Our customers feed presses and stack light cartons by hand, and they want one machine for both jobs.
We need a floor-mounted four-axis palletizing robot arm, to run from our existing control cabinet.

1. Volume: 400 arms a year.
2. Payload: 8 kg, gripper and carton together; cartons measure up to 400 × 300 mm. The tool face must stay level everywhere.
3. Reach: 1,413 mm from the vertical main axis to the tool axis.
4. Speed: 219.8°/s at the waist over ±160°, 222.2 and 272.7°/s at the two arm joints, and 412.5°/s at the tool over ±360°.
5. Repeatability: ±0.05 mm.
6. Mass: 150 kg, for light workshop floors and hoists.
7. Floor space: the foot, with its connectors plugged in, fits within 500 × 450 mm. It is held by M16 floor anchors.
8. Tool face: ISO 9409-1-50-4-M6.
9. Cabinet: single-phase 220 V, 3.18 kVA. Its two cables, power and signal, end in rectangular plugs of size 24B.
10. Gripper: two double-acting cylinders on 6 bar air, and a 24 V sensor with an M8 plug. A power cut must not make it drop a carton.
11. Environment: indoors, dry, IP40.
12. The arm must know its position at switch-on, without a homing run.
13. If control fails at full speed, the arm must be stopped close beyond its travel. Whatever is damaged must be replaceable on site with the arm standing.
14. Works cost: no more than 7,000 euros without the cabinet.

We have our own welding, machining, painting and assembly shops. Within reach are suppliers for forging, printing, moulding, sheet metal, castings of all kinds, extrusion, gears, turned parts, springs and electronics. Motors and gearboxes can be bought.

# The design

**What the carton asks of each joint**

Reach comes first. I put the shoulder 170 mm ahead of the waist axis, make the arms 600 and 590 mm long, and set the tool axis 100 mm beyond the wrist. With the lower arm 68° forward and the forearm level, that gives 170 + 600·sin 68° + 590 + 100 = 1,416 mm.

The level tool helps the drives. A wrist that never tilts moves only as its pivot moves, so at the shoulder the payload's lever is 1.146 m, not 1.246 m. My link estimates are 18.2 kg for the lower arm, 13.3 for the forearm with its drive, 4.8 for the wrist and 5.8 for the levelling parts. Holding everything at full stretch takes 9.81 × (12.8 × 1.146 + 13.3 × 0.68 + 5.8 × 0.56 + 18.2 × 0.28), about 315 N·m.

A 5 N·m motor through 81:1 at 85 % gives 344 N·m, and 3,000 rpm becomes 222.2°/s. On these estimates that holds the arm without a spring or counterweight, though with only 9 % in hand. The peak is 1,029 N·m. With roughly 35 kg·m² to move, rotor included, the arm is at full speed in about 0.2 s.

The elbow holds about 90 N·m and has 165. The waist carries no weight about its axis. It needs torque only for some 50 kg·m² at full stretch, and its 990 N·m peak also gives full speed in about 0.2 s. At the tool, an 8 kg carton of 400 × 300 mm has 0.17 kg·m², which is little for a strain wave unit rated at 25 N·m.

I put the elbow's drive at the elbow. Driving it from the base through a push rod would take 7.7 kg off the elbow, or 7.7 × 9.81 × 0.556 = 42 N·m off the shoulder. It would also add a third rod, a lever and a second large bearing on the shoulder axis. The shoulder should manage without that help.

**Keeping the tool face level**

A driven wrist joint would weigh about as much as rods do, but it needs another motor, reducer and cabinet drive. The cost aim decides for two parallelograms. A rear rod runs from a post on the turret to a bell crank at the elbow, and a front rod runs from the crank to a horn on the wrist. The crank's throws are 200 and 170 mm.

The front rod has a dead centre with the forearm 40° above level, so I end the rise at 30°. There the rod's lever is 170·sin 10° = 29.5 mm. At rest, payload and wrist make about 12 N·m about the pivot, hence 0.4 kN in the rod, and the bought rod ends carry 24 kN. The price is that the elbow opens to its full 165° only with the lower arm at least 45° forward. Each rod is a 20 × 3 mm tube with left- and right-hand threaded ends, so it can be set to its arm's length.

**Ten lines through a turning waist**

Nine cables and an air hose must follow ±160°. An outside loop round the 280 mm turret would have to pay out 0.39 m each way and would sweep the space beside the foot. I take the lines up the waist axis instead, through a fixed tube of 33 mm bore. They lie loose between clamps 766 mm apart and twist by 160/0.766, about 210° a metre.

This needs a hollow reducer. Its 27:1 is preceded by a 28:84 gear pair, with the motor standing beside the axis. Grinding these teeth would cut the play, but to save cost I drew them as quenched, with 0.08 mm of backlash on each gear. At the tool that is 0.16/63/27 × 1,416 = 0.13 mm in all, or ±0.07 mm when the waist reverses.

**Where iron is worth its weight**

Lower arm, forearm, wrist and bell crank are sand castings in A356, heat-treated to T6. At 400 a year sand patterns suit the cost aim better than metal dies for a link 779 mm long. The lower arm is hollow with 7 mm walls. Even the full shoulder peak gives only about 18 MPa where it is slimmest (1,029 N·m over a box of 51 × 117 mm). A crash governs, with up to 66 MPa from the buffer's 3.9 kN·m and 81 MPa sideways from the waist pin's 23 kN, but A356-T6 yields at about 165 MPa, so strength doesn't set its size. Both of its reducer seats are cut in one set-up, which keeps the axes parallel. 

The turret is ductile iron. It carries a horn that stops the shoulder in a crash, at an estimated 290 MPa, which is beyond A356. The model names no grade yet: 400-15 yields at 250 MPa and 500-7 at 320, so the stress has to be worked out and the grade chosen before release. It sits close to the waist axis, where its mass costs little torque.

The pedestal is welded from laser-cut plate: two 10 mm cheeks and a front between 20 mm plates. The back stays open for the cable loop. The top's pads are faced and its threads cut after welding, so distortion is cut away.

**What gives way in a crash**

The shoulder has an estimated 290 J to lose, and gets two polyurethane buffers. At 30 kN and a 131 mm lever the forward one stops the arm with 3.9 kN·m. The arm also pushes at shoulder height as it stops, so I allow about 5 kN·m at the foot. Over the eight anchor holes that is 5 × 10⁶ × 207/171,700, or 6 kN on the worst anchor with all eight in use. The holes of a pair are 59 mm apart, too close for most M16 anchors; with one to a corner it is 12 kN.

Waist and elbow get sleeved pins of soft S355. They bear the drives' peak torque, 990/0.119 = 8.3 kN and 412/0.096 = 4.3 kN, at 280 and 290 MPa against a yield of at least 325 in these thicknesses, and bend in a crash. The waist's pin comes out from below, through the pedestal's top. The forearm's rise ends on a steel tongue that meets the bell crank, so the torque returns through the rear rod and spares the front rod and the wrist. The stops are met 3° beyond the limits at waist and elbow, 1.5° at the shoulder and 1° at the rise. The tool axis has none; its travel is the controller's.

**Gripper, boxes and power-up**

Two valves with a coil for either way sit in a box on the elbow. They keep their state without power, so the gripper holds while it has air. For the case that the air fails too, two pilot-operated check valves come with each arm, to be fitted to the cylinders' gripping ports before the gripper carries a carton. The line that opens the gripper opens them as well, and each has a hand vent, so that nobody has to work on a gripper under pressure. A small board in the elbow box drives the coils, and the sensor plugs into an M8 socket in the wall. A second box stands on the rear of the foot plate and takes the cabinet's plugs, which stand out behind. It also holds a battery board that keeps the four absolute encoders counting. Both boxes are bent sheet, with seams of 0.8 mm at most.

**Building and servicing it**

Reducer, waist plate and cable tube go into the turret on the bench, and this group is bolted to the pedestal. Waist motor, post, shoulder drive, lower arm, forearm and wrist follow, then crank and rods, and last the boxes and harness. The wrist's leads unplug in the elbow box. Each driven joint has 5 mm holes for setting it to zero, with pins or, at the tool, a two-pin gauge. The crank and wrist bearings are sealed for life, so they are replaced, not greased.

**Verdicts**

- Payload: not shown at full stretch, as the shoulder's 9 % rests on estimated masses. These have to be worked out with the tool stop, and a stronger shoulder motor chosen if the margin goes; steady work at full stretch is to be tested.
- Level tool: met by geometry; rod-end play to be tested.
- Reach: met, 1,416 mm.
- Speeds and travels: met for each axis alone, as the motors turn at 2,967, 3,000, 3,681 and 3,438 rpm, within their 3,000, 3,000, 5,000 and 5,000; all four together depend on the supply.
- Repeatability: missed when the waist reverses, at ±0.07 mm from the gear pair alone. Approaching from one side avoids that play, so programs must end every waist move that way; the result is to be tested. Grinding the teeth wouldn't be enough, as the reducer can add an arcminute of its own, 0.41 mm at the tool.
- Mass: missed, at an estimated 165 kg. The pedestal's 68 kg is the first place to save: it must lose at least 15 kg, and whatever the tool stop adds, through thinner or pocketed plates, whose stiffness has to be worked out.
- Floor space: met, 452 × 382 mm over foot and hoods, without the cables' bends.
- Tool face: met in bolt circle, recess, dowel hole and outside. The flange is turned to the standard's 63 mm, as a tool that centres on the rim wouldn't fit over 72. Its zero hole sits 25 mm from the axis, which leaves 4 mm of metal to the rim; at 30 mm it would break through.
- Anchors and cabinet plugs: met in size; whether the floor holds 12 kN an anchor has to be asked of the buyer, and the plugs' contact layout has to be agreed with the cabinet's.
- Supply: to be tested. The motors' ratings add up to 4.15 kW, so they can't all give full power at once from 3.18 kVA. The fastest cycle's power has to be worked out, and the drives' acceleration limited to suit.
- Gripper: met only as long as the air stays in the cylinders; the valves hold their state, but a power cut can stop the compressor too. Then the check valves have to lock the air in, and how long they hold is to be tested. Their threads have to be agreed with the gripper's, and their weight counts toward the 8 kg.
- IP40: to be tested; the seams are under the 1 mm probe.
- Position at switch-on: met, as long as the cells are changed in time; the interval has to be worked out from their capacity.
- Crash: missed at the tool axis, which has no stop; to be tested elsewhere. The pins and tongue are consumed by design. The tool axis needs a stop with loose dog rings, as ±360° is more than a fixed pin allows; its room and weight have to be worked out.
- Cable life under twist: to be tested, with cables rated for at least 210° a metre.
- Cost: not shown; the arm has to be costed against the 7,000 euros. Passive levelling, sand castings and a plate pedestal serve it; the check valves and the tool stop will add to it.

The lighter pedestal and the tool stop aren't in the model that follows yet. I hold its release for both, and for the sums still open above. The check valves aren't in it either, as they belong on the gripper's cylinders and are packed loose with the arm.

design.py (build123d, millimetres) builds the pieces and their assembly, and ends with product, the parts list, where each made piece names the folder of its shop programs. Its other words: bodies: what moves as one, the first standing still; joins: how the copies of a body hold; joints: a tree, each at 0 in the pose drawn; stops: copies that meet at the end of a range; loops: pins that close a linkage; couples: gears, screws, belts and cables; order: each copy with the way it comes from, and how far; show: about six seconds of the product at work; stands: false if it is held, hung or bolted down; mounted: what a wall, door or bench holds; carries: the load of its use; yearly: how many are made in a year; spec: the ratings, loads, sizes and flows of such a product; drives: what moves each axis; tools: tool points with their payload; unit: two parts of one bought reducer or screw; harnesses: wires and cables with their ends, holds and runs, cut to length. Part 1 of 5:

FILE: design.py
"""Four-axis stamping and palletizing robot: 8 kg at 1,413 mm, its flange kept level by two tie rods and a bell crank."""

import math
from collections import namedtuple
from functools import cache

from build123d import *


# ---------------------------------------------------------------- axes and pose
SHOULDER_X, SHOULDER_Z = 170, 612
LOWER_ARM_L, FOREARM_L = 600, 590
WRIST_L, TOOL_DROP = 100, 80
LEAN, DIP = 6.5, 10.5  # lower arm forward of upright, forearm below level
REAR_THROW, REAR_ANGLE = 200, 159  # short side of the lower parallelogram
FRONT_THROW, FRONT_ANGLE = 170, 40  # short side of the upper parallelogram
REAR_ROD_Y, FRONT_ROD_Y = -114, -98
# the controller's limits
WAIST_LIMIT = 160  # each way
LEAN_LIMITS = (-23, 68)  # lower arm forward of upright
OPENING_LIMITS = (60, 165)  # between the two arms
RISE_LIMIT = 30  # forearm above level
OVERRUN, BUFFER_OVERRUN, RISE_OVERRUN = 3, 1.5, 1  # the stop pins, the shoulder's buffers and the rise stop are met this far beyond their limits

# ---------------------------------------------------------------- shop standards
PITCH = {3: 0.5, 4: 0.7, 5: 0.8, 6: 1, 8: 1.25, 10: 1.5, 12: 1.75, 14: 2, 16: 2}
CLEAR = {3: 3.4, 4: 4.5, 5: 5.5, 6: 6.6, 8: 9, 10: 11, 12: 13.5, 14: 15.5, 16: 17.5}
CAP_HEAD = {3: (5.5, 2.5), 4: (7, 3), 5: (8.5, 4), 6: (10, 5), 8: (13, 6), 10: (16, 8), 12: (18, 10), 14: (21, 12), 16: (24, 14)}  # ISO 4762: head, key
STOCK = 3  # machining stock on the castings
DRAFT, BLEND = 1.2, 2.5
LEAD_IN, EDGE_BREAK = 0.5, 0.4
PILOT_PLAY = 0.04  # a spigot is this much under its H7 seat
GROUND_PLAY = 0.01  # and the ground h7 pilot of a motor or strain wave unit this much
RING_PRESS = 0.01  # k5 journal of a turning bearing ring
PIN_PRESS = 0.02  # p6 shank of a locating pin
RING_FLOAT = 0.2  # room behind the standing ring, which slides in its H7 seat
REAM_STOCK = 0.25  # a reamed hole is drilled this much smaller
SLOT_PLAY = 2  # a dowel that only clocks its piece stands in an H7 slot, this much longer than wide
ZERO_PIN, ZERO_DEPTH = 5, 10  # each axis has a reamed hole on both sides of its joint, by which it is pinned at zero
UP, DOWN, NEAR, FAR, FRONT, REAR = (0, 0, 1), (0, 0, -1), (0, -1, 0), (0, 1, 0), (1, 0, 0), (-1, 0, 0)

# ---------------------------------------------------------------- bought drives
# Servo motors of the 130, 100, 80 and 60 frames: z = 0 is the flange's face, the shaft points to -z. Ratings and insides
Motor = namedtuple("Motor", "frame flange body length pilot pcd screw shaft shaft_l key end_screw sockets")
J1_MOTOR = Motor(100, 10, 132, 165, 95, 115, 8, 19, 40, 6, 6, (100, 148))
J2_MOTOR = Motor(130, 12, 128, 172, 110, 145, 8, 22, 50, 6, 6, (76, 152))
J3_MOTOR = Motor(80, 8, 114, 140, 70, 90, 6, 19, 35, 6, 5, (92, 126))
J4_MOTOR = Motor(60, 7, 96, 118, 50, 70, 5, 14, 25, 5, 4, (88, 106))
MOTOR_PILOT_L, MOTOR_SHOULDER = 4, 5
MOTOR_CORD, MOTOR_RECESS_W, MOTOR_RECESS_H = 1.5, 2.1, 1.2  # O-ring under a motor's flange, and its recess round the seat
# Two-crank cycloidal reducers: z = 0 is the face of the case's flange, the output looks to -z. Insides
Reducer = namedtuple("Reducer", "od flange spigot front rear out carrier bore pcd screw hole throw sun dowel_at out_screw out_at")
J1_REDUCER = Reducer(190, 24, 160, 57, 10, 62, 135, 150, 175, 8, 42, 46, 54, (48, 30), 12, [(x, y * s) for x, y in ((-26, 45), (0, 52), (26, 45)) for s in (1, -1)])
J2_REDUCER = Reducer(190, 20, 160, 48, 12, 52, 135, 150, 175, 8, 26, 37, 20, (52, 25), 14, [(x, y) for x in (-29, 0, 29) for y in (-40, 40)])
J3_REDUCER = Reducer(145, 18, 124, 38, 11, 42, 105, 116, 135, 6, 22, 29, 16, (38, 20), 10, [(x, y) for x in (-21, 0, 21) for y in (-30, 30)])
CASE_SCREWS, SPUR_W, CARRIER_PILOT = 16, 8, 3
CARRIER_DOWEL, CARRIER_DOWEL_L = 8, 16  # clocks each carrier to its link
CYCLOID_RATIO, WAVE_RATIO = 81, 50
# Strain wave unit, size 20: z = 0 is the face of its flange
WAVE_OD, WAVE_FLANGE, WAVE_BODY, WAVE_BODY_L, WAVE_SPIGOT_L, WAVE_PCD, WAVE_SCREWS = 94, 11, 72, 36, 8, 83, 8
WAVE_OUT, WAVE_OUT_D, WAVE_OUT_BORE = 41, 60, 24
WAVE_CUP_D, WAVE_TEETH_W = 50.8, 8
WAVE_DOWEL, WAVE_DOWEL_L, WAVE_DOWEL_HEAD, WAVE_DOWEL_LAND = 4, 12, 3.98, 1  # diamond pin that clocks the tool flange

# ---------------------------------------------------------------- pedestal
FOOT, FOOT_T, FOOT_CLIP = 382, 20, 42
FOOT_WINDOW, TOP_WINDOW, WINDOW_R = (-60, 72, 180), (-110, 76, 186), 30  # rear edge, front edge, width
ANCHOR_D, ANCHOR_AT = 18, [(x * i, y * j) for x, y in ((166, 124), (124, 166)) for i in (1, -1) for j in (1, -1)]
COLUMN_W, COLUMN_H, COLUMN_T, COLUMN_FRONT, COLUMN_BACK = 240, 300, 10, 102, -76
CHEEK_THROAT, CHEEK_TOE, CHEEK_SLOPE, CHEEK_R = 33, 30, 20, 55
TOP, TOP_CLIP, TOP_T, TOP_PAD, TOP_PAD_H = 300, 10, 20, 60, 5
TOP_Z = FOOT_T + COLUMN_H
PLATE_Z, PLATE_T, PLATE_BOLTS = TOP_Z + TOP_T + TOP_PAD_H, 30, 240
DRAIN_W, DRAIN_H, DRAIN_R = 36, 7, 50  # channel under the waist plate, to the grease drain
TUBE_D, TUBE_BORE, TUBE_FLANGE, TUBE_FLANGE_T, TUBE_PCD, TUBE_L = 40, 33, 62, 5, 51, 168  # cable tube through the waist
PLATE_DOWEL, PLATE_DOWEL_L, PLATE_DOWEL_AT = 8, 40, [(102, 102), (-102, -102)]
STOP_R, STOP_AZIMUTH = 119, 152  # waist stop
STOP_FLANGE, STOP_FLANGE_T, STOP_PCD, STOP_SCREWS, STOP_SPIGOT, STOP_SPIGOT_L = 60, 10, 48, 6, 36, 5
STOP_ROOT, STOP_ROOT_R, STOP_BODY_L, STOP_NECK = 28, 3, 68, 16
STOP_SLEEVE, STOP_SLEEVE_WALL, STOP_SLEEVE_L = 21.5, 3, 20  # stretched over the waist's and the elbow's stop pin
STOP_WAY = 24  # the width of the way milled for the elbow's

# ---------------------------------------------------------------- turret: z = 0 is the underside of its skirt
TURRET_Z = 409
SKIRT_D, DECK = 280, 51
J1_FACE = PLATE_Z + PLATE_T - CARRIER_PILOT + J1_REDUCER.out - TURRET_Z
GEAR_CASE_D, GEAR_ROOM_D, GEAR_ROOF, MOTOR_DECK = 158, 140, 77, 101
GEAR_MODULE, PINION_TEETH, WHEEL_TEETH, GEAR_BACKLASH = 1.5, 28, 84, 0.08  # the backlash comes off each gear, and leaves 0.22 between the centres for the quench and the seats
WHEEL_Z, WHEEL_W, WHEEL_BORE, WHEEL_PCD, WHEEL_SCREWS = 60, 12, 56, 72, 6
PINION_W, PINION_L, PINION_HUB = 14, 37, 34
J1_OFFSET, J1_AZIMUTH = GEAR_MODULE * (PINION_TEETH + WHEEL_TEETH) / 2, 140
SUN_BEARING, TUBE_SEAL = (50, 65, 7), (TUBE_D, 52, 7)  # bore, outside, width
DATUM_BORE, DATUM_CORED = 46, 42  # bored with the centre gear's seat; the waist motor's seat is placed from it
BLOCK_X, BLOCK_Y, BLOCK_L, BLOCK_W, BLOCK_H = -8, -90, 84, 60, 106
DRUM_Z, DRUM_D, DRUM_NEAR, DRUM_FAR, J2_MOTOR_Y = SHOULDER_Z - TURRET_Z, 202, -46, 32, 54
SADDLE_D = 204  # room for the lower arm's hub
# The shoulder's two buffers stand back to back on a lug of the lower arm. Squeezed by less than half, at 30 kN, they take an overrun at full speed
# with 8 kg and the rotor's spin: 290 J forward, 195 J backward
Buffer = namedtuple("Buffer", "x z way length")
FORWARD_BUFFER, BACKWARD_BUFFER = Buffer(8, 131, 1, 45), Buffer(-35, 120, -1, 30)
BUFFER_D, BUFFER_Y, BUFFER_STUD = 50, -67, (8, 16)
WAIST_ZERO_R, WAIST_ZERO_AZIMUTH, WAIST_ZERO_H, SHOULDER_ZERO_R = 146, 65, 20, 105
DRUM_LUG_Y, ARM_LUG_Y, ZERO_LUG_R = (-45, 10), -52, 111  # the shoulder's zero lugs
INDEX_HOLES, INDEX_EDGE = 14, 5  # two small threads in each: apart, and from its end
LIFT_BOSS_D, LIFT_AT = 30, [(117, -7, DRUM_Z + 118), (-102, -48, DECK + 12)]  # for two eye bolts M12, with the robot's weight between and below them
STAY_PAD_X, STAY_PAD_Y, STAY_PAD, STAY_SCREWS = 58, -7, (60, 40), 36  # on the back of the drum
PAD_R, PAD_W, CLAMP_AZIMUTHS = 143, 54, (270, 180, 125)
CLAMP_PLATE, CLAMP_PLATE_T, CLAMP_SCREWS, CLAMP_SCREW_Z, CONDUIT_Z = (50, 45), 4, 26, 37, 16
SADDLE, SADDLE_SCREWS = (30, 31, 22), 23
CONDUIT_D = 16  # bore of the clamps, which squeeze the sleeved bundle a little
TRUNK_D = 22  # the same for the nine cables and the hose that pass the waist
PIPE_CLAMP, PIPE_CLAMP_SCREWS, PIPE_CLAMP_HEAD = (50, 30, 36), 33, 12  # DIN 3015-1, group 3
TWIST_Z = (99, 865)  # the two clamps on the waist's axis, between which the trunk twists
STAY_T, STAY_TIE_Y, COLUMN_STAY_T = 6, 105, 20
Clip = namedtuple("Clip", "d width band reach hole")
CONDUIT_P, DECK_P, LEADS_P = Clip(CONDUIT_D, 10, 1.2, 16, 4.4), Clip(12, 10, 1.2, 14, 4.4), Clip(10, 10, 1.2, 14, 4.4)
DECK_CLIP_AT = [(62, 98)]

# ---------------------------------------------------------------- lower arm and forearm: x along the link, y as in the robot, the hollowed edge at -z
# hubs: radius and the angles at which the straight and the hollowed edge leave it; sides: x, near face, far face
Link = namedtuple("Link", "length root tip straight hollowed sides crown edge wall room")
LOWER_ARM = Link(LOWER_ARM_L, (98, 90, -71), (81, 90, -104),
                 [(100, 97), (180, 92), (260, 86), (340, 82), (440, 81)],
                 [(85, -73), (147, -55), (223, -40), (298, -33), (376, -36), (455, -48), (526, -65)],
                 [(-100, -143, -78), (0, -153, -82), (100, -161, -93), (200, -160, -101), (300, -152, -101), (400, -138, -92), (500, -119, -77), (600, -99, -58), (700, -83, -44)],
                 5, 8, 7, (100, 468))
FOREARM = Link(FOREARM_L, (79, 85, -72), (26, 85, -92),
               [(200, 62), (400, 44)],
               [(95, -56), (160, -43), (230, -35), (330, -33), (450, -31)],
               [(-100, -30, 30), (-10, -30, 30), (80, -31, 31), (170, -40, 40), (260, -42, 42), (350, -40, 40), (440, -37, 37), (530, -33, 33), (620, -30, 30)],
               5, 8, 5, (100, 520))
HUB_INNER_Y, HUB_FLOOR_Y = -75, -112
HUB_RIM_D, HUB_STEP_D = 196, 150  # what is faced on the reducer's side, and the step round the screws' face
SHOULDER_SCOOP = (87, (104, 27), 31)  # radius at the hub, centre and radius of the tip
ELBOW_SCOOP = (71, (505, 14), 24)
ELBOW_SKIRT_D, ELBOW_SKIRT_Y, ELBOW_BOSS_D, ELBOW_BOSS_Y = 160, -35, 100, -92
ELBOW_DRAIN_R = 41  # outside the crank's hub, where a straight key reaches the plug
DRAIN_POCKET = (30.5, 16, 8)  # leads to it from within the carrier's O-ring: radius, diameter, depth
CLIP_PADS, CLIP_Z = [(177, -165), (442, -136)], 25  # x and face of each pad; the conduit's line
ARM_CORE_HOLE = (420, -82)
FOREARM_DRUM_D, FOREARM_DRUM_Y, FOREARM_COVE = 162, 33, (14, 6)  # the cove, this wide and deep, blends the drum into the beam
FOREARM_CORE_HOLES = [(190, 45), (390, 43)]
CORE_HOLE_D = 24
LEAD_PADS = [(218, 65), (307, 57), (404, 48), (501, 39)]
BOX_PAD, BOX_PAD_SIZE, BOX_TILT, BOX_SCREWS = (96, 81), (108, 52), 6, (76, 36)
KNUCKLE_Y = 34
ELBOW_STOP_R, ELBOW_STOP_ANGLE, ELBOW_LUG_R, ELBOW_LUG_ARCS = 96, 131.5, 105, (10, 18)  # a sleeved pin on the lower arm runs between two lugs of the forearm's drum
ELBOW_PIN_D, ELBOW_PIN_DEPTH, ELBOW_PIN_FREE, ELBOW_EAR_R = 28, 54, 20, 26  # its bore, the length of its neck that is free to bend in there, and the ear round it
ELBOW_PIN_GROOVE, ELBOW_PIN_SCREW_L = (25, 37, 8), 12  # for the set screw: root, depth of its middle, width
# A steel plate under the elbow box reaches out to a lug of the bell crank, and ends the forearm's rise 9 degrees before the front rod's dead centre
RISE_STOP_T, TONGUE_X, TONGUE_W, TONGUE_TIP, TONGUE_Y, TONGUE_BLEND = 8, -15, 30, 18, -122, 10
RISE_DOWEL, RISE_DOWEL_L, RISE_DOWEL_AT = 12, 28, [(-40, 0), (44, 0)]
RISE_LUG_Y, RISE_LUG_FLOOR = -104, -124  # the lug's top, and the foot of its milled face

# ---------------------------------------------------------------- wrist: the origin is its pivot
WRIST_HALF, WRIST_FRONT, WRIST_WALL, WRIST_UNDER, WRIST_FLOOR, WAVE_FACE = 49, 149, 17, -14, 4, -25
PIVOT_BOSS_D, PIVOT_BOSS_Y, PIVOT_INNER_Y = 50, 68, 37
PIVOT_BEARING = (17, 35, 10)  # 6003-2RS
HORN_D, HORN_Y, HORN_INNER_Y, HORN_BLEND = 38, -62, -32, 10
WRIST_HOLES = [(24, 19), (31, 4)]  # spare threads beside the near pivot boss
# The zero holes of housing and flange lie a quarter turn apart, where their distance changes by 0.4 a degree; a two-pin gauge laid on the tool face sets it
WRIST_ZERO_R, TOOL_ZERO_R = 56, 25
WRIST_CLIP_AT, WRIST_CLIP_Z = [(48, 43)], 28
TOOL_D, TOOL_PCD, TOOL_RECESS, TOOL_DOWEL = 63, 50, 31.5, 6  # outside, bolt circle, recess and dowel hole of ISO 9409-1-50-4-M6

# ---------------------------------------------------------------- levelling linkage
CRANK_Y, CRANK_T, CRANK_FACE_Y = -137, 18, -160
CRANK_HUB_D, CRANK_HUB_Y, CRANK_EYE_D = 66, -109, 42
CRANK_RIB_W, CRANK_RIB_H = 9, 2.5
CRANK_RIBS = [((-154, 84), (-42, 111), (98, 113)), ((101, 85), (70, 53), (36, 26)), ((-43, 9), (-98, 25), (-158, 54))]
CRANK_SWELL = 0.7  # the draft makes the bosses this much larger on the parting
CRANK_BEARING, CRANK_LIP = (20, 47, 14), 4  # 6204-2RS
AXLE_FLANGE, AXLE_FLANGE_T, AXLE_FLATS, AXLE_SCREWS, AXLE_PILOT, AXLE_PILOT_L = 50, 6, 38, (30, 25), 24, 8
CAP_T, CAP_SPIGOT = 4, 7.5
SHIM_T = 0.5  # nominal: shims are picked in steps of 0.1 to take up the bearings' end play
HUB_CAP_PCD, PIVOT_CAP_PCD, EYE_CAP_PCD = 57, 42, 33.5
EYE_BORE, EYE_BALL_W, EYE_W, EYE_HEAD, EYE_BALL, EYE_H, EYE_THREAD_L, EYE_NECK, EYE_AF, EYE_HEX = 14, 19, 13.5, 34, 25.4, 57, 25, 20, 22, 8  # ISO 12240-4, series K
WASHER_T, PIN_PILOT, PIN_THREAD, PIN_THREAD_L, PIN_HEAD, PIN_AF, PIN_HEAD_H = 3, 8, 10, 18, 22, 19, 8
EYE_GRIP, EYE_NUT_ROOM, PIN_RELIEF = 11, 26, (7.7, 3)
ROD_D, ROD_WALL, STUD_COLLAR_AT, STUD_COLLAR_L, STUD_THREAD_L, STUD_PLUG_L = 20, 3, 76, 24, 39, 25
POST_FOOT_T, POST_SCREWS, POST_W, POST_T, POST_BOSS_D, POST_BOSS_L, POST_CHAMFER = 12, (68, 44), 44, 26, 38, 38, 5
POST_DOWEL, POST_DOWEL_L, POST_DOWEL_AT = 6, 20, [(20, 22), (-20, -22)]

# ---------------------------------------------------------------- boxes
SHEET_T, COVER_T = 2, 1.5
SEAM, COAT_GAP = 0.8, 0.2  # the widest gap at a seam or relief, which keeps out a 1 mm wire (IP40); room for two coats of powder
FOOT_BOX_X, FOOT_BOX = -179, (67, 140, 158)  # rear face; depth, width, height
TRUNK_AT, TRUNK_HOLE = (32, -24), 34  # where the trunk leaves its top; the plugs pass this hole
FOOT_BOX_SCREWS, BONDING_SCREWS = [(82, 40), (82, -40)], [(30, 59), (30, -59)]  # from the rear face
CLINCH_D = 5.4  # hole for a self-clinching nut M4
ELBOW_BOX, ELBOW_BOX_FRONT = (156, 90, 170), 52  # length, width, height; its front from the middle of the pad
SOCKET_AT, SOCKET_CUTOUT, SOCKET_SCREWS = [(-44, 80), (38, 80)], (35, 112), (32, 130)  # heavy-duty connectors, size 24B
AIR_INLET_Z, EARTH_Z, LID_SCREWS = 45, 115, [(13, 45), (13, 115)]
BATTERY_BOARD, BATTERY_BOARD_X = (100, 48), 35
CELL_HOLDERS, HOLDER_HOLES, HOLDER_HOLE_D = [(-14, 10), (-14, -10)], [(2.75, 6), (49.25, -6)], 2.65  # plus pin of each AA holder, and its holes from there
IO_BOARD, IO_BOARD_AT = (66, 70), (11, 118)
BOARD_T, BOARD_MARGIN, STANDOFF_H = 1.6, 4.5, 8
INLET_AT, INLET_W, WINDOW = (-36, 126), 40, (72, 48)  # the conduit's slot and the front window of the elbow box
STAY_FOOT, FLANGE_H = 6, 24  # the conduit stay laps the bracket's near flange between these heights
COVER_SCREWS, COVER_REAR_SCREWS = [(-80, 13), (24, 13)], [(32, 60), (32, 140)]
GROMMET_AT, GROMMET_HOLE, GROMMET_BORE = (-62, 100), 28, 10  # the elbow motor's plugs pass the bare hole
SENSOR_AT, SENSOR_THREAD, SENSOR_HOLE = (-62, 148), 10, 10.2  # panel socket for the gripper's sensor, in the far wall
COLLAR, COLLAR_SCREWS, COLLAR_DROP, COLLAR_PINCH = (42, 14), 22, 22, 16  # width and thickness; fixing screws apart and behind the bore; pinch screw ahead of it
VALVE_BLOCK, VALVE_FRONT = (42, 76, 22), 12  # its front from its screws
GLAND_H, GLAND_BORES = 14, [(-4, 6), (4, 4)]  # each half of the gland in the window; place and bore for the wrist's two leads
COVER_SEAL = (10, 8)


# ================================================================ places
def polar(radius, angle):
    return radius * math.cos(math.radians(angle)), radius * math.sin(math.radians(angle))


def ring(pcd, count, start=0, centre=(0, 0)):
    return [(centre[0] + u, centre[1] + v) for u, v in (polar(pcd / 2, start + 360 * k / count) for k in range(count))]


def corners(length, width, centre=(0, 0)):
    return [(centre[0] + i * length / 2, centre[1] + j * width / 2) for i, j in ((1, 1), (-1, 1), (-1, -1), (1, -1))]


def at_y(y, points=((0, 0),)):
    return [(x, y, z) for x, z in points]


def at_z(z, points=((0, 0),)):
    return [(x, y, z) for x, y in points]


def side(y):
    """The plane at y on which a sketch's axes are x and z; its normal looks to -y."""
    return Plane.XZ.offset(-y)


def facing(at, out):
    """A place whose z looks along out."""
    return Plane(origin=at, x_dir=FRONT if abs(Vector(out).X) < 1e-6 else None, z_dir=out).location


REAR_PIN, FRONT_PIN = polar(REAR_THROW, REAR_ANGLE), polar(FRONT_THROW, FRONT_ANGLE)
J1_MOTOR_AT = polar(J1_OFFSET, J1_AZIMUTH)
PIN_SEAT = EYE_BALL_W / 2 + WASHER_T  # from a rod's plane to the face that carries its pin
BOX_SEAT = Location((BOX_PAD[0], 0, BOX_PAD[1]), (0, BOX_TILT, 0))
RISE_STOP_SEAT = BOX_SEAT * Pos(0, 0, -RISE_STOP_T)
BUFFER_SEATS = [facing((buffer.x, BUFFER_Y, buffer.z), (buffer.way, 0, 0)) for buffer in (FORWARD_BUFFER, BACKWARD_BUFFER)]
# where each stop is met: the lower arm on the turret, the elbow box on the crank, and the angles of the elbow's pin on the forearm
LEANING_BACK, LEANING_FORWARD = [Location((SHOULDER_X, 0, DRUM_Z), (0, lean - 90, 0)) for lean in (LEAN_LIMITS[0] - BUFFER_OVERRUN, LEAN_LIMITS[1] + BUFFER_OVERRUN)]
RISEN = Rot(0, -RISE_LIMIT - RISE_OVERRUN, 0) * BOX_SEAT
ELBOW_STOP_ENDS = (ELBOW_STOP_ANGLE + 180 - OPENING_LIMITS[1] - OVERRUN, ELBOW_STOP_ANGLE + 180 - OPENING_LIMITS[0] + OVERRUN)
STOP_SWING = WAIST_LIMIT + OVERRUN + math.degrees(math.asin(STOP_SLEEVE / 2 / STOP_R))  # half the arc of the waist's channel
WAIST_ZERO_AT = [polar(WAIST_ZERO_R, WAIST_ZERO_AZIMUTH)]

# ================================================================ machined features
# kind: face (takes depth of stock off above at), pad (the same, a square with R23 corners), seat (a round pocket), fit (the same, H7), ramp (a lead-in of 30 degrees for an O-ring),
# drill, ream, dowel (reamed blind), slot (for a dowel, milled from a drilled hole), sink (a countersink), tap (blind) or tap through.
# cored: diameter and depth of what is open before the cut; open: diameter that is open in the floor; pitch: of a fine thread;
# toward: the spigot or dowel to which a slot points.
Cut = namedtuple("Cut", "kind d depth at out cored open pitch toward", defaults=((0, 0), 0, None, None))


def cut_outline(cut):
    """Half the section of what a cut takes away, z out of the metal."""
    r, deep = cut.d / 2, cut.depth
    if cut.kind == "face":
        return [(0, deep), (r, deep), (r, 0), (0, 0)]
    if cut.kind in ("fit", "ream"):
        return [(0, 0), (r + LEAD_IN, 0), (r, -LEAD_IN), (r, -deep), (0, -deep)]
    if cut.kind == "dowel":
        core = r - REAM_STOCK / 2
        return [(0, 0), (r + LEAD_IN, 0), (r, -LEAD_IN), (r, -deep), (core, -deep), (core, -deep - 1), (0, -deep - 1 - 0.36 * core)]
    if cut.kind == "ramp":
        return [(0, 0), (r + deep * math.tan(math.radians(30)), 0), (r, -deep), (0, -deep)]
    if cut.kind == "sink":
        return [(0, 0), (r, 0), (0, -r)]
    if cut.kind == "tap":
        pitch = cut.pitch or PITCH[cut.d]
        core, floor = r - pitch / 2, deep + 3 * pitch
        return [(0, 0), (r, 0), (r, -deep), (core, -deep), (core, -floor), (0, -floor - 0.36 * core)]
    return [(0, 0), (r, 0), (r, -deep), (0, -deep)]


def turned(outline, blend=0):
    """A solid of revolution about z through points (r, z), whose corners may be blended."""
    with BuildPart() as solid:
        with BuildSketch(Plane.XZ) as section:
            with BuildLine():
                Polyline(*outline, close=True)
            make_face()
            if blend:
                fillet(section.vertices().filter_by(lambda corner: corner.X > 0), blend)
        revolve(axis=Axis.Z)
    return solid.part


def dowel_slot(cut):
    aim = Plane(facing(cut.at[0], cut.out)).to_local_coords(Vector(cut.toward))
    turn, core = math.degrees(math.atan2(aim.Y, aim.X)), (cut.d - REAM_STOCK) / 2
    with BuildPart() as slot:
        with BuildSketch():
            SlotCenterToCenter(SLOT_PLAY, cut.d + 2 * LEAD_IN, rotation=turn)
        extrude(amount=-2 * LEAD_IN, taper=45)
        with BuildSketch():
            SlotCenterToCenter(SLOT_PLAY, cut.d, rotation=turn)
        extrude(amount=-cut.depth)
        add(turned([(0, 0), (core, 0), (core, -cut.depth - 1), (0, -cut.depth - 1 - 0.36 * core)]))
    return slot.part


def cut_solid(cut):
    if cut.kind == "slot":
        return dowel_slot(cut)
    if cut.kind != "pad":
        return turned(cut_outline(cut))
    with BuildPart() as pad:
        with BuildSketch():
            RectangleRounded(cut.d, cut.d, 23)
        extrude(amount=cut.depth)
    return pad.part


def each(spots, piece):
    return [spot * piece for spot in spots]


def machine(cuts):
    """Takes a list of features out of the part that is being built."""
    add([tool for cut in cuts.values() for tool in each(places(cut), cut_solid(cut))], mode=Mode.SUBTRACT)


def places(cut, lift=0):
    """Where the screws of a cut sit, lift above its face."""
    return [facing(at, cut.out) * Pos(0, 0, lift) for at in cut.at]


def motor_seat(name, motor, at, out, depth, hole):
    """The recess for a motor's O-ring, and under it the seat for its pilot, which ends at depth."""
    floor = tuple(Vector(at) - Vector(out) * MOTOR_RECESS_H)
    return {f"{name} motor ring": Cut("seat", motor.pilot + 2 * MOTOR_RECESS_W, MOTOR_RECESS_H, [at], out, open=hole),
            f"{name} motor seat": Cut("fit", motor.pilot, depth - MOTOR_RECESS_H, [floor], out, open=hole)}


def stop_way(radius, start, end):
    """The curved slot in which a stop's sleeved pin runs from one angle to another."""
    short = math.degrees((STOP_WAY - STOP_SLEEVE) / 2 / radius)
    with BuildSketch() as way:
        with BuildLine(mode=Mode.PRIVATE):
            path = CenterArc((0, 0), radius, start + short, end - start - 2 * short)
        SlotArc(path, STOP_WAY)
    return way.sketch


def round_z(d, z0, z1, at=((0, 0),), mode=Mode.ADD):
    with Locations(*at_z((z0 + z1) / 2, at)):
        Cylinder(d / 2, abs(z1 - z0), mode=mode)


def round_y(d, y0, y1, at=((0, 0),), mode=Mode.ADD):
    with Locations(*at_y((y0 + y1) / 2, at)):
        Cylinder(d / 2, abs(y1 - y0), rotation=(90, 0, 0), mode=mode)


def block(x0, x1, y0, y1, z0, z1, mode=Mode.ADD):
    with Locations(((x0 + x1) / 2, (y0 + y1) / 2, (z0 + z1) / 2)):
        Box(abs(x1 - x0), abs(y1 - y0), abs(z1 - z0), mode=mode)


# ================================================================ turret
SKIRT_PADS = [Rot(0, 0, azimuth) * Plane(origin=(PAD_R, 0, 0), x_dir=FAR, z_dir=FRONT).location for azimuth in CLAMP_AZIMUTHS]
SUN_SEAT_L, SUN_RELIEF = SUN_BEARING[2] + RING_FLOAT, 1.5
TURRET_CUTS = {
    "waist reducer face": Cut("seat", J1_REDUCER.od + 2, J1_FACE, at_z(0), DOWN, (J1_REDUCER.od + 2, J1_FACE - STOCK), J1_REDUCER.spigot - 2 * STOCK),
    "waist reducer seat": Cut("fit", J1_REDUCER.spigot, 13, at_z(J1_FACE), DOWN, (J1_REDUCER.spigot - 2 * STOCK, 13), J1_REDUCER.spigot - 2 * STOCK),
    "centre gear bearing seat": Cut("fit", SUN_BEARING[1], SUN_SEAT_L, at_z(GEAR_ROOF), DOWN, (DATUM_CORED, SUN_SEAT_L), DATUM_CORED),
    "inner ring relief": Cut("seat", 60, SUN_RELIEF, at_z(GEAR_ROOF + SUN_SEAT_L), DOWN, open=DATUM_CORED),
    "datum bore": Cut("fit", DATUM_BORE, MOTOR_DECK + STOCK - GEAR_ROOF - SUN_SEAT_L, at_z(GEAR_ROOF + SUN_SEAT_L + SUN_RELIEF), DOWN, open=DATUM_CORED),
    "waist zero hole": Cut("ream", ZERO_PIN, WAIST_ZERO_H, at_z(0, WAIST_ZERO_AT), DOWN),
    "waist case screws": Cut("tap", 8, 13, at_z(J1_FACE, ring(J1_REDUCER.pcd, CASE_SCREWS, 180 / CASE_SCREWS)), DOWN),
    "post pad": Cut("face", 106, STOCK, at_z(BLOCK_H, [(BLOCK_X, BLOCK_Y)]), UP),
    "waist motor pad": Cut("face", 136, STOCK, at_z(MOTOR_DECK, [J1_MOTOR_AT]), UP, open=52),
    "seal boss": Cut("face", 68, STOCK, at_z(MOTOR_DECK), UP, open=DATUM_BORE),
    **motor_seat("waist", J1_MOTOR, (*J1_MOTOR_AT, MOTOR_DECK), UP, MOTOR_PILOT_L + 2, 52),
    "seal seat": Cut("fit", TUBE_SEAL[1], TUBE_SEAL[2] + 1, at_z(MOTOR_DECK), UP, open=DATUM_BORE),
    "waist motor screws": Cut("tap", 8, 12, at_z(MOTOR_DECK, ring(J1_MOTOR.pcd, 4, J1_AZIMUTH + 45, J1_MOTOR_AT)), UP),
    "post screws": Cut("tap", 6, 13, at_z(BLOCK_H, corners(*POST_SCREWS, (BLOCK_X, BLOCK_Y))), UP),
    "post dowels": Cut("dowel", POST_DOWEL, POST_DOWEL_L / 2, at_z(BLOCK_H, [(BLOCK_X + x, BLOCK_Y + y) for x, y in POST_DOWEL_AT]), UP),
    "filler spot face": Cut("face", 20, STOCK, at_z(MOTOR_DECK - 6, [(-48, -30)]), UP),
    "lifting bosses": Cut("face", LIFT_BOSS_D + 2, STOCK, LIFT_AT, UP),
    "lifting eye threads": Cut("tap", 12, 21, LIFT_AT, UP),
    "lead clip screw": Cut("tap", 4, 9, at_z(DECK, DECK_CLIP_AT), UP),
    "waist grease filler": Cut("tap through", 10, MOTOR_DECK - 6 - GEAR_ROOF, at_z(MOTOR_DECK - 6, [(-48, -30)]), UP, pitch=1),
    "drum face": Cut("face", SADDLE_D, STOCK, at_y(DRUM_NEAR, [(SHOULDER_X, DRUM_Z)]), NEAR, open=J2_REDUCER.spigot - 2 * STOCK),
    "shoulder reducer seat": Cut("fit", J2_REDUCER.spigot, 15, at_y(DRUM_NEAR, [(SHOULDER_X, DRUM_Z)]), NEAR, open=J2_REDUCER.spigot - 2 * STOCK),
    "shoulder case screws": Cut("tap", 8, 17, at_y(DRUM_NEAR, ring(J2_REDUCER.pcd, CASE_SCREWS, 180 / CASE_SCREWS, (SHOULDER_X, DRUM_Z))), NEAR),
    "shoulder zero hole": Cut("ream", ZERO_PIN, DRUM_LUG_Y[1] - DRUM_LUG_Y[0], at_y(DRUM_LUG_Y[0], [(SHOULDER_X + SHOULDER_ZERO_R, DRUM_Z)]), NEAR),
    "index threads": Cut("tap", 3, 4, [(SHOULDER_X + ZERO_LUG_R, DRUM_LUG_Y[0] + INDEX_EDGE, DRUM_Z + way * INDEX_HOLES / 2) for way in (1, -1)], FRONT),
    "shoulder motor pad": Cut("face", 186, STOCK, at_y(J2_MOTOR_Y, [(SHOULDER_X, DRUM_Z)]), FAR, open=J2_MOTOR.pilot - 2 * STOCK),
    **motor_seat("shoulder", J2_MOTOR, (SHOULDER_X, J2_MOTOR_Y, DRUM_Z), FAR, J2_MOTOR_Y - DRUM_FAR + 11, J2_MOTOR.pilot - 2 * STOCK),
    "shoulder motor screws": Cut("tap", 8, 15, at_y(J2_MOTOR_Y, ring(J2_MOTOR.pcd, 4, 45, (SHOULDER_X, DRUM_Z))), FAR),
    "plug spot face": Cut("face", 20, STOCK, at_y(DRUM_FAR - 2, [(SHOULDER_X, DRUM_Z + 80)]), FAR),
    "shoulder grease filler": Cut("tap through", 10, 8, at_y(DRUM_FAR - 2, [(SHOULDER_X, DRUM_Z + 80)]), FAR, pitch=1),
    "stay pad": Cut("face", STAY_PAD[0] + 16, STOCK, [(STAY_PAD_X, STAY_PAD_Y, DRUM_Z)], REAR),
    "stay screws": Cut("tap", 8, 12, [(STAY_PAD_X, STAY_PAD_Y + way * STAY_SCREWS / 2, DRUM_Z) for way in (1, -1)], REAR),
    **{f"clamp pad at {azimuth} deg": Cut("pad", PAD_W + 36, STOCK, [(*polar(PAD_R, azimuth), DECK / 2)], (*polar(1, azimuth), 0)) for azimuth in CLAMP_AZIMUTHS},
    **{f"clamp screws at {azimuth} deg": Cut("tap", 5, 8, [tuple((pad * Pos(u * CLAMP_SCREWS / 2, CLAMP_SCREW_Z)).position) for u in (-1, 1)], (*polar(1, azimuth), 0))
       for azimuth, pad in zip(CLAMP_AZIMUTHS, SKIRT_PADS)},
}


def lifting_boss(height):
    return turned([(0, STOCK), (LIFT_BOSS_D / 2, STOCK), (LIFT_BOSS_D / 2 + 1, -height), (0, -height)])


def hub_room(y, outline):
    """What is kept free round the shoulder's axis: points (radius, y) from the plane y on."""
    return facing((0, 0, 0), FAR) * turned([(0, y), *outline, (0, outline[-1][1])], BLEND)


def buffer_horn():
    """The forward buffer meets this horn on the drum, which a wall and a haunch under the buffer tie back; x and z are the lower arm's at that stop"""
    face, crest, room = FORWARD_BUFFER.x + FORWARD_BUFFER.length, FORWARD_BUFFER.z + BUFFER_D / 2, BUFFER_D / 2 + 4
    wall = BUFFER_Y + room
    with BuildPart() as horn:
        with BuildSketch() as plan:
            Polygon((face, wall), (face, -90), (face + 18, -90), (face + 32, -56), (face + 21, wall), (face - 9, wall + 28), (-20, wall + 28), (-20, wall), align=None)
            fillet(plan.vertices().sort_by_distance((face, wall))[0], 8)
            fillet(plan.vertices().filter_by(lambda corner: corner.X > face + 1), 5)
        extrude(amount=crest)
        with BuildPart():
            with BuildSketch() as haunch:
                Polygon((-20, wall), (-20, DRUM_NEAR + 3), (face - 22, DRUM_NEAR + 3), (face, BUFFER_Y), (face, wall), align=None)
                fillet(haunch.vertices().sort_by_distance((face - 22, DRUM_NEAR))[0], 25)
            extrude(amount=crest)
            with BuildSketch(side(0)) as ramp:
                Polygon((0, 0), (face, 0), (face, FORWARD_BUFFER.z - 8), (face - 10, FORWARD_BUFFER.z - 8), (face - 26, 98), (0, 100), align=None)
                fillet(ramp.vertices().sort_by_distance((face - 26, 98))[0], 10)
            extrude(amount=100, mode=Mode.INTERSECT)
            with Locations((0, BUFFER_Y, FORWARD_BUFFER.z)):
                Cylinder(room, 3 * face, rotation=(0, 90, 0), mode=Mode.SUBTRACT)
        with BuildSketch(side(0)) as flank:
            Polygon((-12, 95), (face + 34, 46), (face + 34, 104), (face + 14, crest), (face - 6, crest), align=None)
            fillet(flank.vertices().group_by(Axis.Y)[-1], 5)
        extrude(amount=100, mode=Mode.INTERSECT)
        add(hub_room(-100, [(141, -100), (113, -75), (SADDLE_D / 2 + 1, -58), (SADDLE_D / 2 + 1, DRUM_NEAR)]), mode=Mode.SUBTRACT)
    return horn.part


def buffer_pocket(wall=0):
    """The backward buffer comes down into this pocket of the web; x and z are the lower arm's at that stop"""
    with BuildPart() as pocket:
        block(BACKWARD_BUFFER.x - BACKWARD_BUFFER.length - 1.6 * wall, 20, -150, BUFFER_Y + BUFFER_D / 2 + 3 + wall, 0, 180)
        fillet(pocket.edges().filter_by(Axis.Z), 5)
    return pocket.part


@cache
def turret_skin():
    with BuildPart() as web:  # carries the drum out over the skirt
        with BuildSketch(side(150)):
            with BuildLine():
                ramp = ThreePointArc((42, DECK - 8), (66, 88), (80, DRUM_Z - 45))
                under = Vector(SHOULDER_X, DRUM_Z) + Vector(polar(DRUM_D / 2 - 0.5, -54))
                Polyline(ramp @ 1, (under.X, DRUM_Z - 45), under, (116, 30), (42, 30), ramp @ 0)
            make_face()
        extrude(amount=300)
        with BuildSketch():
            with BuildLine():
                rim = CenterArc((0, 0), SKIRT_D / 2, 270, 52)
                flare = TangentArc(rim @ 1, polar(SKIRT_D / 2 + 0.5, -33), tangent=rim % 1)
                Polyline(flare @ 1, (180, DRUM_NEAR - 4), (240, DRUM_NEAR - 4), (240, DRUM_FAR - 4), (125, DRUM_FAR - 4), (70, 62), (0, 62), rim @ 0)
            make_face()
        extrude(amount=DRUM_Z, taper=DRAFT, mode=Mode.INTERSECT)
        add(LEANING_BACK * buffer_pocket(), mode=Mode.SUBTRACT)
        round_y(SADDLE_D + 2, DRUM_NEAR, -150, [(SHOULDER_X, DRUM_Z)], Mode.SUBTRACT)
    with BuildPart() as drum:
        round_y(DRUM_D, DRUM_NEAR - STOCK, DRUM_FAR, [(SHOULDER_X, DRUM_Z)])
        fillet(drum.edges().sort_by(Axis.Y)[-1], 5)
        with BuildSketch(side(J2_MOTOR_Y + STOCK)):
            with Locations((SHOULDER_X, DRUM_Z)):
                RectangleRounded(J2_MOTOR.frame + 4, J2_MOTOR.frame + 4, 8)
        extrude(amount=J2_MOTOR_Y + STOCK - DRUM_FAR)
        fillet(drum.faces().filter_by(Plane.XZ).sort_by(Axis.Y)[1].inner_wires()[0].edges(), BLEND)
        with BuildSketch(side(DRUM_LUG_Y[1])):  # zero lug at the front
            with Locations((SHOULDER_X + DRUM_D / 2, DRUM_Z)):
                RectangleRounded(2 * ZERO_LUG_R - DRUM_D, 28, 3)
        extrude(amount=DRUM_LUG_Y[1] - DRUM_LUG_Y[0])
        with BuildSketch(side(DRUM_NEAR + 42)):  # and a lug on the crown
            with Locations((SHOULDER_X + 22, DRUM_Z + DRUM_D / 2)):
                RectangleRounded(16, 22, 3)
        extrude(amount=40)
        with BuildSketch(Plane.YZ.offset(STAY_PAD_X - STOCK)):  # pad for the trunk's stay
            with Locations((STAY_PAD_Y, DRUM_Z)):
                RectangleRounded(*STAY_PAD, 6)
        extrude(amount=20)
        with Locations(LIFT_AT[0]):
            add(lifting_boss(46))
        add(LEANING_FORWARD * buffer_horn())
    with BuildPart() as skin:
        with BuildSketch():
            Circle(SKIRT_D / 2)
        extrude(amount=DECK, taper=DRAFT)
        fillet(skin.edges().sort_by(Axis.Z)[-1], 5)
        with BuildSketch():  # pads for the conduit clamps, and one at the front
            with Locations(*[Location(polar(PAD_R + STOCK - 10, azimuth), azimuth) for azimuth in CLAMP_AZIMUTHS]):
                RectangleRounded(20, PAD_W + 6, 3)
            with Locations((PAD_R - 15, -12)):
                RectangleRounded(30, 84, 4)
        extrude(amount=DECK - 3, taper=DRAFT)
        with BuildSketch(Plane.XY.offset(BLOCK_H + STOCK)):  # block under the rod post
            with Locations((BLOCK_X, BLOCK_Y)):
                RectangleRounded(BLOCK_L, BLOCK_W, 6)
        extrude(amount=DECK - 6 - BLOCK_H - STOCK, taper=-DRAFT)
        fillet(skin.edges(Select.NEW), BLEND)
        add(turned([(0, DECK), (GEAR_CASE_D / 2 + 5, DECK), (GEAR_CASE_D / 2 + 1, DECK + 4), (GEAR_CASE_D / 2, MOTOR_DECK - 8), (GEAR_CASE_D / 2 - 4, MOTOR_DECK - 4), (0, MOTOR_DECK - 4)]))
        with BuildSketch(Plane.XY.offset(MOTOR_DECK + STOCK)):
            with Locations(J1_MOTOR_AT):
                RectangleRounded(J1_MOTOR.frame - 2, J1_MOTOR.frame - 2, 8, rotation=J1_AZIMUTH)
                Circle(J1_MOTOR.pilot / 2 + 5.5)
            Circle(32)
        extrude(amount=-MOTOR_DECK - STOCK, taper=-DRAFT)
        add(web.part)
        add(drum.part)
        with Locations(LIFT_AT[1]):
            add(lifting_boss(14))
        with BuildSketch():  # the waist's zero lug
            with Locations(*WAIST_ZERO_AT):
                Circle(10)
        extrude(amount=WAIST_ZERO_H, taper=DRAFT)
        with BuildSketch(side(4)):  # gusset under the drum
            Polygon((130, 10), (PAD_R, 10), (196, 104), (130, 104), align=None)
        extrude(amount=22)
    return skin.part


@cache
def turret_rooms():
    """What the cores leave open: the two grease rooms, and the channel in which the waist stop runs"""
    seat, step = J1_REDUCER.spigot / 2 - STOCK, J1_FACE - STOCK
    with BuildPart() as waist:
        add(turned([(0, -30), (99.5, -30), (99, step), (seat, step), (seat, J1_FACE + 16), (GEAR_ROOM_D / 2, DECK), (GEAR_ROOM_D / 2, GEAR_ROOF - 3),
                    (GEAR_ROOM_D / 2 - 3, GEAR_ROOF), (DATUM_CORED / 2, GEAR_ROOF), (DATUM_CORED / 2, MOTOR_DECK + 30), (0, MOTOR_DECK + 30)], BLEND))
        round_z(54, DECK - 3, MOTOR_DECK + 30, [J1_MOTOR_AT])
    with BuildPart() as shoulder:
        with Locations(facing((SHOULDER_X, 0, DRUM_Z), FAR)):
            add(turned([(0, DRUM_NEAR - 30), (seat, DRUM_NEAR - 30), (seat, DRUM_NEAR + 22), (DRUM_D / 2 - 10, DRUM_NEAR + 34), (DRUM_D / 2 - 10, DRUM_FAR - 14), (DRUM_D / 2 - 14, DRUM_FAR - 10),
                        (J2_MOTOR.pilot / 2 - STOCK, DRUM_FAR - 10), (J2_MOTOR.pilot / 2 - STOCK, J2_MOTOR_Y + 30), (0, J2_MOTOR_Y + 30)], BLEND))
    with BuildPart() as vault:  # carries the channel up into the foot of the web
        with BuildSketch(side(16)) as section:
            Polygon((60, 38), (132, 38), (132, 90), (108, 104), (88, 112), (78, 78), align=None)
            fillet(section.vertices(), 5)
        extrude(amount=150)
        add(turned([(100, 30), (STOP_R + 9, 30), (STOP_R + 7, 120), (84, 120), (84, 60), (100, 46)]), mode=Mode.INTERSECT)
        add(LEANING_BACK * buffer_pocket(10), mode=Mode.SUBTRACT)
    with BuildPart() as channel:
        with BuildSketch(Plane.XZ.rotated((0, 0, STOP_AZIMUTH - STOP_SWING))) as section:
            Polygon((STOP_R - 15, -30), (STOP_R + 15, -30), (STOP_R + 13, 30), (STOP_R - 13, 30), align=None)
            fillet(section.vertices().group_by(Axis.Y)[-1], 6)
        revolve(axis=Axis.Z, revolution_arc=2 * STOP_SWING)
        add(vault.part)
        with BuildSketch(side(16)) as hollow:  # lightens the web under the drum
            Polygon((110, 20), (124, 20), (124, 50), (172, 90), (126, 106), (94, 130), (94, 62), (110, 50), align=None)
            fillet(hollow.vertices(), 5)
        extrude(amount=46)
    return waist.part, shoulder.part, channel.part


def make_turret():
    with BuildPart() as turret:
        add(turret_skin())
        add(turret_rooms(), mode=Mode.SUBTRACT)
        machine(TURRET_CUTS)
    return turret.part


# ================================================================ lower arm and forearm
def link_outline(link, inset):
    """Two hubs, joined by a nearly straight edge and a hollowed one."""
    (r0, top0, low0), (r1, top1, low1) = link.root, link.tip
    with BuildSketch() as outline:
        with BuildLine():
            root = CenterArc((0, 0), r0 - inset, top0, 360 + low0 - top0)
            tip = CenterArc((link.length, 0), r1 - inset, low1, top1 - low1)
            Spline(root @ 1, *[(x, z + inset) for x, z in link.hollowed], tip @ 0, tangents=(root % 1, tip % 0))
            Spline(tip @ 1, *[(x, z - inset) for x, z in link.straight[::-1]], root @ 0, tangents=(tip % 1, root % 0))
        make_face()
    return outline.sketch


def link_body(link, inset=0):
    """The outline, cut from a bowed slab whose crowned faces give the draft, with its edges rounded."""
    bow = Edge.make_spline([Vector(row) for row in link.sides])
    lean = (link.crown + 110 * math.tan(math.radians(DRAFT))) / 4
    with BuildPart() as body:
        for x, near, far in (bow @ (k / 20) for k in range(21)):
            near, far = near + inset, far - inset
            with BuildSketch(Plane.YZ.offset(x)):
                with BuildLine():
                    for way in (1, -1):
                        a = ThreePointArc((near, 0), (near + lean, way * 55), (near + link.crown, way * 110))
                        b = ThreePointArc((far, 0), (far - lean, way * 55), (far - link.crown, way * 110))
                        Line(a @ 1, b @ 1)
                make_face()
        loft()
        extrude(side(200) * link_outline(link, inset), amount=400, dir=NEAR, mode=Mode.INTERSECT)
        flanks = body.faces().filter_by(GeomType.BSPLINE).edges()
        fillet([edge for edge in body.faces().filter_by(GeomType.BSPLINE, reverse=True).edges() if edge in flanks], max(link.edge - inset, 4))
    return body.part


def link_room(link, core_holes):
    """The hollow of a link, with the holes through which its core is held"""
    with BuildPart() as room:
        add(link_body(link, link.wall))
        block(*link.room, -200, 200, -120, 120, Mode.INTERSECT)
        for x, y in core_holes:
            round_y(CORE_HOLE_D, y - 25, y + 35, [(x, 0)])
    return room.part


def teardrop(hub, radius, tip, tip_radius):
    """Two circles and their common tangents."""
    away = Vector(tip) - Vector(hub)
    heading, spread = math.degrees(math.atan2(away.Y, away.X)), math.degrees(math.acos((radius - tip_radius) / away.length))
    with BuildSketch() as drop:
        with BuildLine():
            large = CenterArc(hub, radius, heading + spread, 360 - 2 * spread)
            small = CenterArc(tip, tip_radius, heading - spread, 2 * spread)
            Line(large @ 1, small @ 0)
            Line(small @ 1, large @ 0)
        make_face()
    return drop.sketch


ELBOW_AT = [(LOWER_ARM_L, 0)]
ELBOW_STOP_AT, ELBOW_ZERO_AT = ring(2 * ELBOW_STOP_R, 1, ELBOW_STOP_ANGLE, ELBOW_AT[0]), [(LOWER_ARM_L - ELBOW_STOP_R, 0)]
PLUG_RECESS = (30, 2)  # round the grease plug of the shoulder's hub
J2_OUT_Y, J3_OUT_Y = DRUM_NEAR - J2_REDUCER.out, -FOREARM_DRUM_Y - J3_REDUCER.out
LOWER_ARM_CUTS = {
    "shoulder hub rim": Cut("face", HUB_RIM_D, STOCK, at_y(HUB_INNER_Y), FAR, open=166),
    "shoulder carrier face": Cut("face", 164, STOCK, at_y(J2_OUT_Y + CARRIER_PILOT), FAR),
    "shoulder carrier seat": Cut("fit", J2_REDUCER.carrier, CARRIER_PILOT, at_y(J2_OUT_Y + CARRIER_PILOT), FAR),
    "shoulder zero hole": Cut("dowel", ZERO_PIN, ZERO_DEPTH, at_y(ARM_LUG_Y, [(0, -SHOULDER_ZERO_R)]), FAR),
    "elbow skirt rim": Cut("face", ELBOW_SKIRT_D + 4, STOCK, at_y(ELBOW_SKIRT_Y, ELBOW_AT), FAR, open=142),
    "room for the elbow case": Cut("seat", 148, 24, at_y(ELBOW_SKIRT_Y, ELBOW_AT), FAR, (142, 21), 130),

    "elbow carrier face": Cut("face", 128, STOCK, at_y(J3_OUT_Y + CARRIER_PILOT, ELBOW_AT), FAR),
    "elbow carrier seat": Cut("fit", J3_REDUCER.carrier, CARRIER_PILOT, at_y(J3_OUT_Y + CARRIER_PILOT, ELBOW_AT), FAR),
    **{f"{joint} carrier dowel": Cut("slot", CARRIER_DOWEL, CARRIER_DOWEL_L / 2 + 0.5, [(x + reducer.dowel_at[0], y, -reducer.dowel_at[1])], FAR, toward=(x, y, 0))
       for joint, x, y, reducer in (("shoulder", 0, J2_OUT_Y, J2_REDUCER), ("elbow", LOWER_ARM_L, J3_OUT_Y, J3_REDUCER))},
    "drain pocket": Cut("seat", *DRAIN_POCKET[1:], at_y(J3_OUT_Y, [(LOWER_ARM_L - DRAIN_POCKET[0], 0)]), FAR),
    "skirt ears": Cut("face", 2 * ELBOW_EAR_R + 8, STOCK, at_y(ELBOW_SKIRT_Y, [*ELBOW_STOP_AT, (518, 42), *ELBOW_ZERO_AT, (570, 78)]), FAR),
    "elbow stop pin": Cut("fit", ELBOW_PIN_D, ELBOW_PIN_DEPTH, at_y(ELBOW_SKIRT_Y, ELBOW_STOP_AT), FAR),
    "stop set screw": Cut("tap through", 6, ELBOW_EAR_R - ELBOW_PIN_GROOVE[0] / 2, [(x, ELBOW_SKIRT_Y - ELBOW_PIN_GROOVE[1], z + ELBOW_EAR_R) for x, z in ELBOW_STOP_AT], UP),
    "elbow zero hole": Cut("dowel", ZERO_PIN, ZERO_DEPTH, at_y(ELBOW_SKIRT_Y, ELBOW_ZERO_AT), FAR),
    "core hole boss": Cut("face", 48, STOCK, at_y(ARM_CORE_HOLE[1], [(ARM_CORE_HOLE[0], 0)]), FAR),
    "core cover screws": Cut("tap", 3, 7, at_y(ARM_CORE_HOLE[1], ring(EYE_CAP_PCD, 4, 0, (ARM_CORE_HOLE[0], 0))), FAR),
    "shoulder screw face": Cut("face", 132, STOCK, at_y(HUB_FLOOR_Y), NEAR),
    "shoulder screws": Cut("drill", CLEAR[14], J2_OUT_Y - HUB_FLOOR_Y, at_y(HUB_FLOOR_Y, J2_REDUCER.out_at), NEAR),
    "plug recess": Cut("seat", *PLUG_RECESS, at_y(HUB_FLOOR_Y), NEAR),
    "shoulder grease drain": Cut("tap through", 10, J2_OUT_Y - HUB_FLOOR_Y - PLUG_RECESS[1], at_y(HUB_FLOOR_Y + PLUG_RECESS[1]), NEAR, pitch=1),
    "elbow screw face": Cut("face", ELBOW_BOSS_D + 2, STOCK, at_y(ELBOW_BOSS_Y, ELBOW_AT), NEAR),
    "stub axle seat": Cut("fit", AXLE_PILOT, AXLE_PILOT_L + 0.5, at_y(ELBOW_BOSS_Y, ELBOW_AT), NEAR),
    "elbow screws": Cut("drill", CLEAR[10], J3_OUT_Y - ELBOW_BOSS_Y, at_y(ELBOW_BOSS_Y, [(LOWER_ARM_L + x, z) for x, z in J3_REDUCER.out_at]), NEAR),
    "stub axle screws": Cut("tap", 5, 11.5, at_y(ELBOW_BOSS_Y, corners(*AXLE_SCREWS, ELBOW_AT[0])), NEAR),
    "elbow grease drain": Cut("tap", 10, 10, at_y(ELBOW_BOSS_Y, [(LOWER_ARM_L - ELBOW_DRAIN_R, 0)]), NEAR, pitch=1),
    **{f"clip pad {k}": Cut("face", 56, STOCK, at_y(y, [(x, CLIP_Z - 8)]), NEAR) for k, (x, y) in enumerate(CLIP_PADS, 1)},
    "clip screws": Cut("tap through", 4, 14, [(x, y, CLIP_Z - CONDUIT_P.reach) for x, y in CLIP_PADS], NEAR),
    "spare clip threads": Cut("tap through", 4, 14, [(x, y, CLIP_Z + 8) for x, y in CLIP_PADS], NEAR),
    "index threads": Cut("tap", 3, 4, [(way * INDEX_HOLES / 2, ARM_LUG_Y - INDEX_EDGE, -ZERO_LUG_R) for way in (1, -1)], DOWN),
    **{f"buffer thread {k}": Cut("tap", BUFFER_STUD[0], BUFFER_STUD[1] + 2, [tuple(seat.position)], out) for k, (seat, out) in enumerate(zip(BUFFER_SEATS, (FRONT, REAR)), 1)},
}


def buffer_lug():
    """A buttress on the back of the hub, with a cradle for each buffer; it reaches over the reducer, and the rear rod sinks past its cheek"""
    front, rear, r = FORWARD_BUFFER.x, BACKWARD_BUFFER.x, BUFFER_D / 2
    nose, cheek, crest, toe = BUFFER_Y + r, REAR_ROD_Y + ROD_D / 2 + 2, FORWARD_BUFFER.z + r, 88
    with BuildPart() as lug:
        with BuildSketch(Plane.YZ) as section:
            Polygon((cheek - 7, 60), (nose, 60), (nose, crest), (cheek + 1, crest), (cheek, 105), (cheek - 6, 97), align=None)
            fillet(section.vertices().group_by(Axis.Y)[-1], r - 1)
        extrude(amount=toe, both=True)
        with BuildSketch(side(0)) as flank:
            Polygon((rear - 24, 66), (toe, 66), (toe, 92), (front + 6, crest + 1), (rear + 14, crest + 1), (rear - 4, BACKWARD_BUFFER.z + r), align=None)
            Circle(92, mode=Mode.SUBTRACT)
        extrude(amount=150, mode=Mode.INTERSECT)
        with BuildSketch():
            Polygon((rear - 30, -150), (toe, -150), (toe, -101), (50, -94), (front, -55), (front, 0), (rear, 0), (rear, -60), (rear - 30, -80), align=None)
        extrude(amount=crest + 1, mode=Mode.INTERSECT)
        add(hub_room(HUB_INNER_Y, [(HUB_RIM_D / 2, HUB_INNER_Y), (HUB_RIM_D / 2, -55), (DRUM_D / 2 + 3, -48), (DRUM_D / 2 + 3, 0)]), mode=Mode.SUBTRACT)
        for buffer in (FORWARD_BUFFER, BACKWARD_BUFFER):
            with BuildPart(mode=Mode.SUBTRACT) as cradle:
                with BuildSketch(Plane.YZ.offset(buffer.x)) as room:
                    Polygon((BUFFER_Y - r - 2, buffer.z - r - 1), (0, buffer.z - r - 1), (0, 200), (BUFFER_Y - r - 4, 200), align=None)
                    fillet(room.vertices().sort_by_distance((-150, 0))[0], r + 2)
                extrude(amount=buffer.way * toe)
                fillet(cradle.faces().sort_by_distance((buffer.x, BUFFER_Y, buffer.z))[0].edges(), 2)
    return lug.part


@cache
def lower_arm_skin():
    with BuildPart() as skin:
        add(link_body(LOWER_ARM))
        round_y(2 * LOWER_ARM.root[0] - 3, HUB_INNER_Y + STOCK, HUB_FLOOR_Y)
        round_y(ELBOW_SKIRT_D, ELBOW_SKIRT_Y + STOCK, J3_OUT_Y, ELBOW_AT)
        round_y(ELBOW_BOSS_D + 4, J3_OUT_Y - 5, ELBOW_BOSS_Y - STOCK - 1, ELBOW_AT)
        round_y(CRANK_EYE_D + 2, ARM_CORE_HOLE[1] + STOCK, ARM_CORE_HOLE[1] - 16, [(ARM_CORE_HOLE[0], 0)])
        for x, y in CLIP_PADS:
            with BuildSketch(side(y + 12)):
                with Locations((x, CLIP_Z - 8)):
                    SlotOverall(62, 36, rotation=90)
            extrude(amount=12 + STOCK, taper=20)
        with BuildSketch(Plane.YZ.offset(-15)) as lug:  # zero lug, reaching over the reducer to the drum
            Polygon((-96, -90), (-88, -ZERO_LUG_R), (ARM_LUG_Y, -ZERO_LUG_R), (ARM_LUG_Y, -99), (HUB_INNER_Y, -99), (HUB_INNER_Y, -90), align=None)
            fillet(lug.vertices().group_by(Axis.Y)[0], BLEND)
        extrude(amount=30)
        add(buffer_lug())
        with BuildSketch(side(ELBOW_SKIRT_Y + STOCK)):  # ears on the skirt for the elbow's stop pin and zero hole
            add(teardrop(ELBOW_STOP_AT[0], ELBOW_EAR_R, ELBOW_ZERO_AT[0], 8))
            add(teardrop(ELBOW_STOP_AT[0], ELBOW_EAR_R, (LOWER_ARM_L - 10, 66), 8))
            Polygon(ELBOW_ZERO_AT[0], (LOWER_ARM_L - 40, -10), (LOWER_ARM_L - 20, 70), ELBOW_STOP_AT[0], align=None)
        extrude(amount=STOCK + ELBOW_PIN_DEPTH - 6)
        with Locations(*places(LOWER_ARM_CUTS["elbow stop pin"], -ELBOW_PIN_DEPTH)):
            add(turned([(0, 6), (ELBOW_EAR_R, 6), (ELBOW_EAR_R - 7, -7), (0, -16)]))
    return skin.part
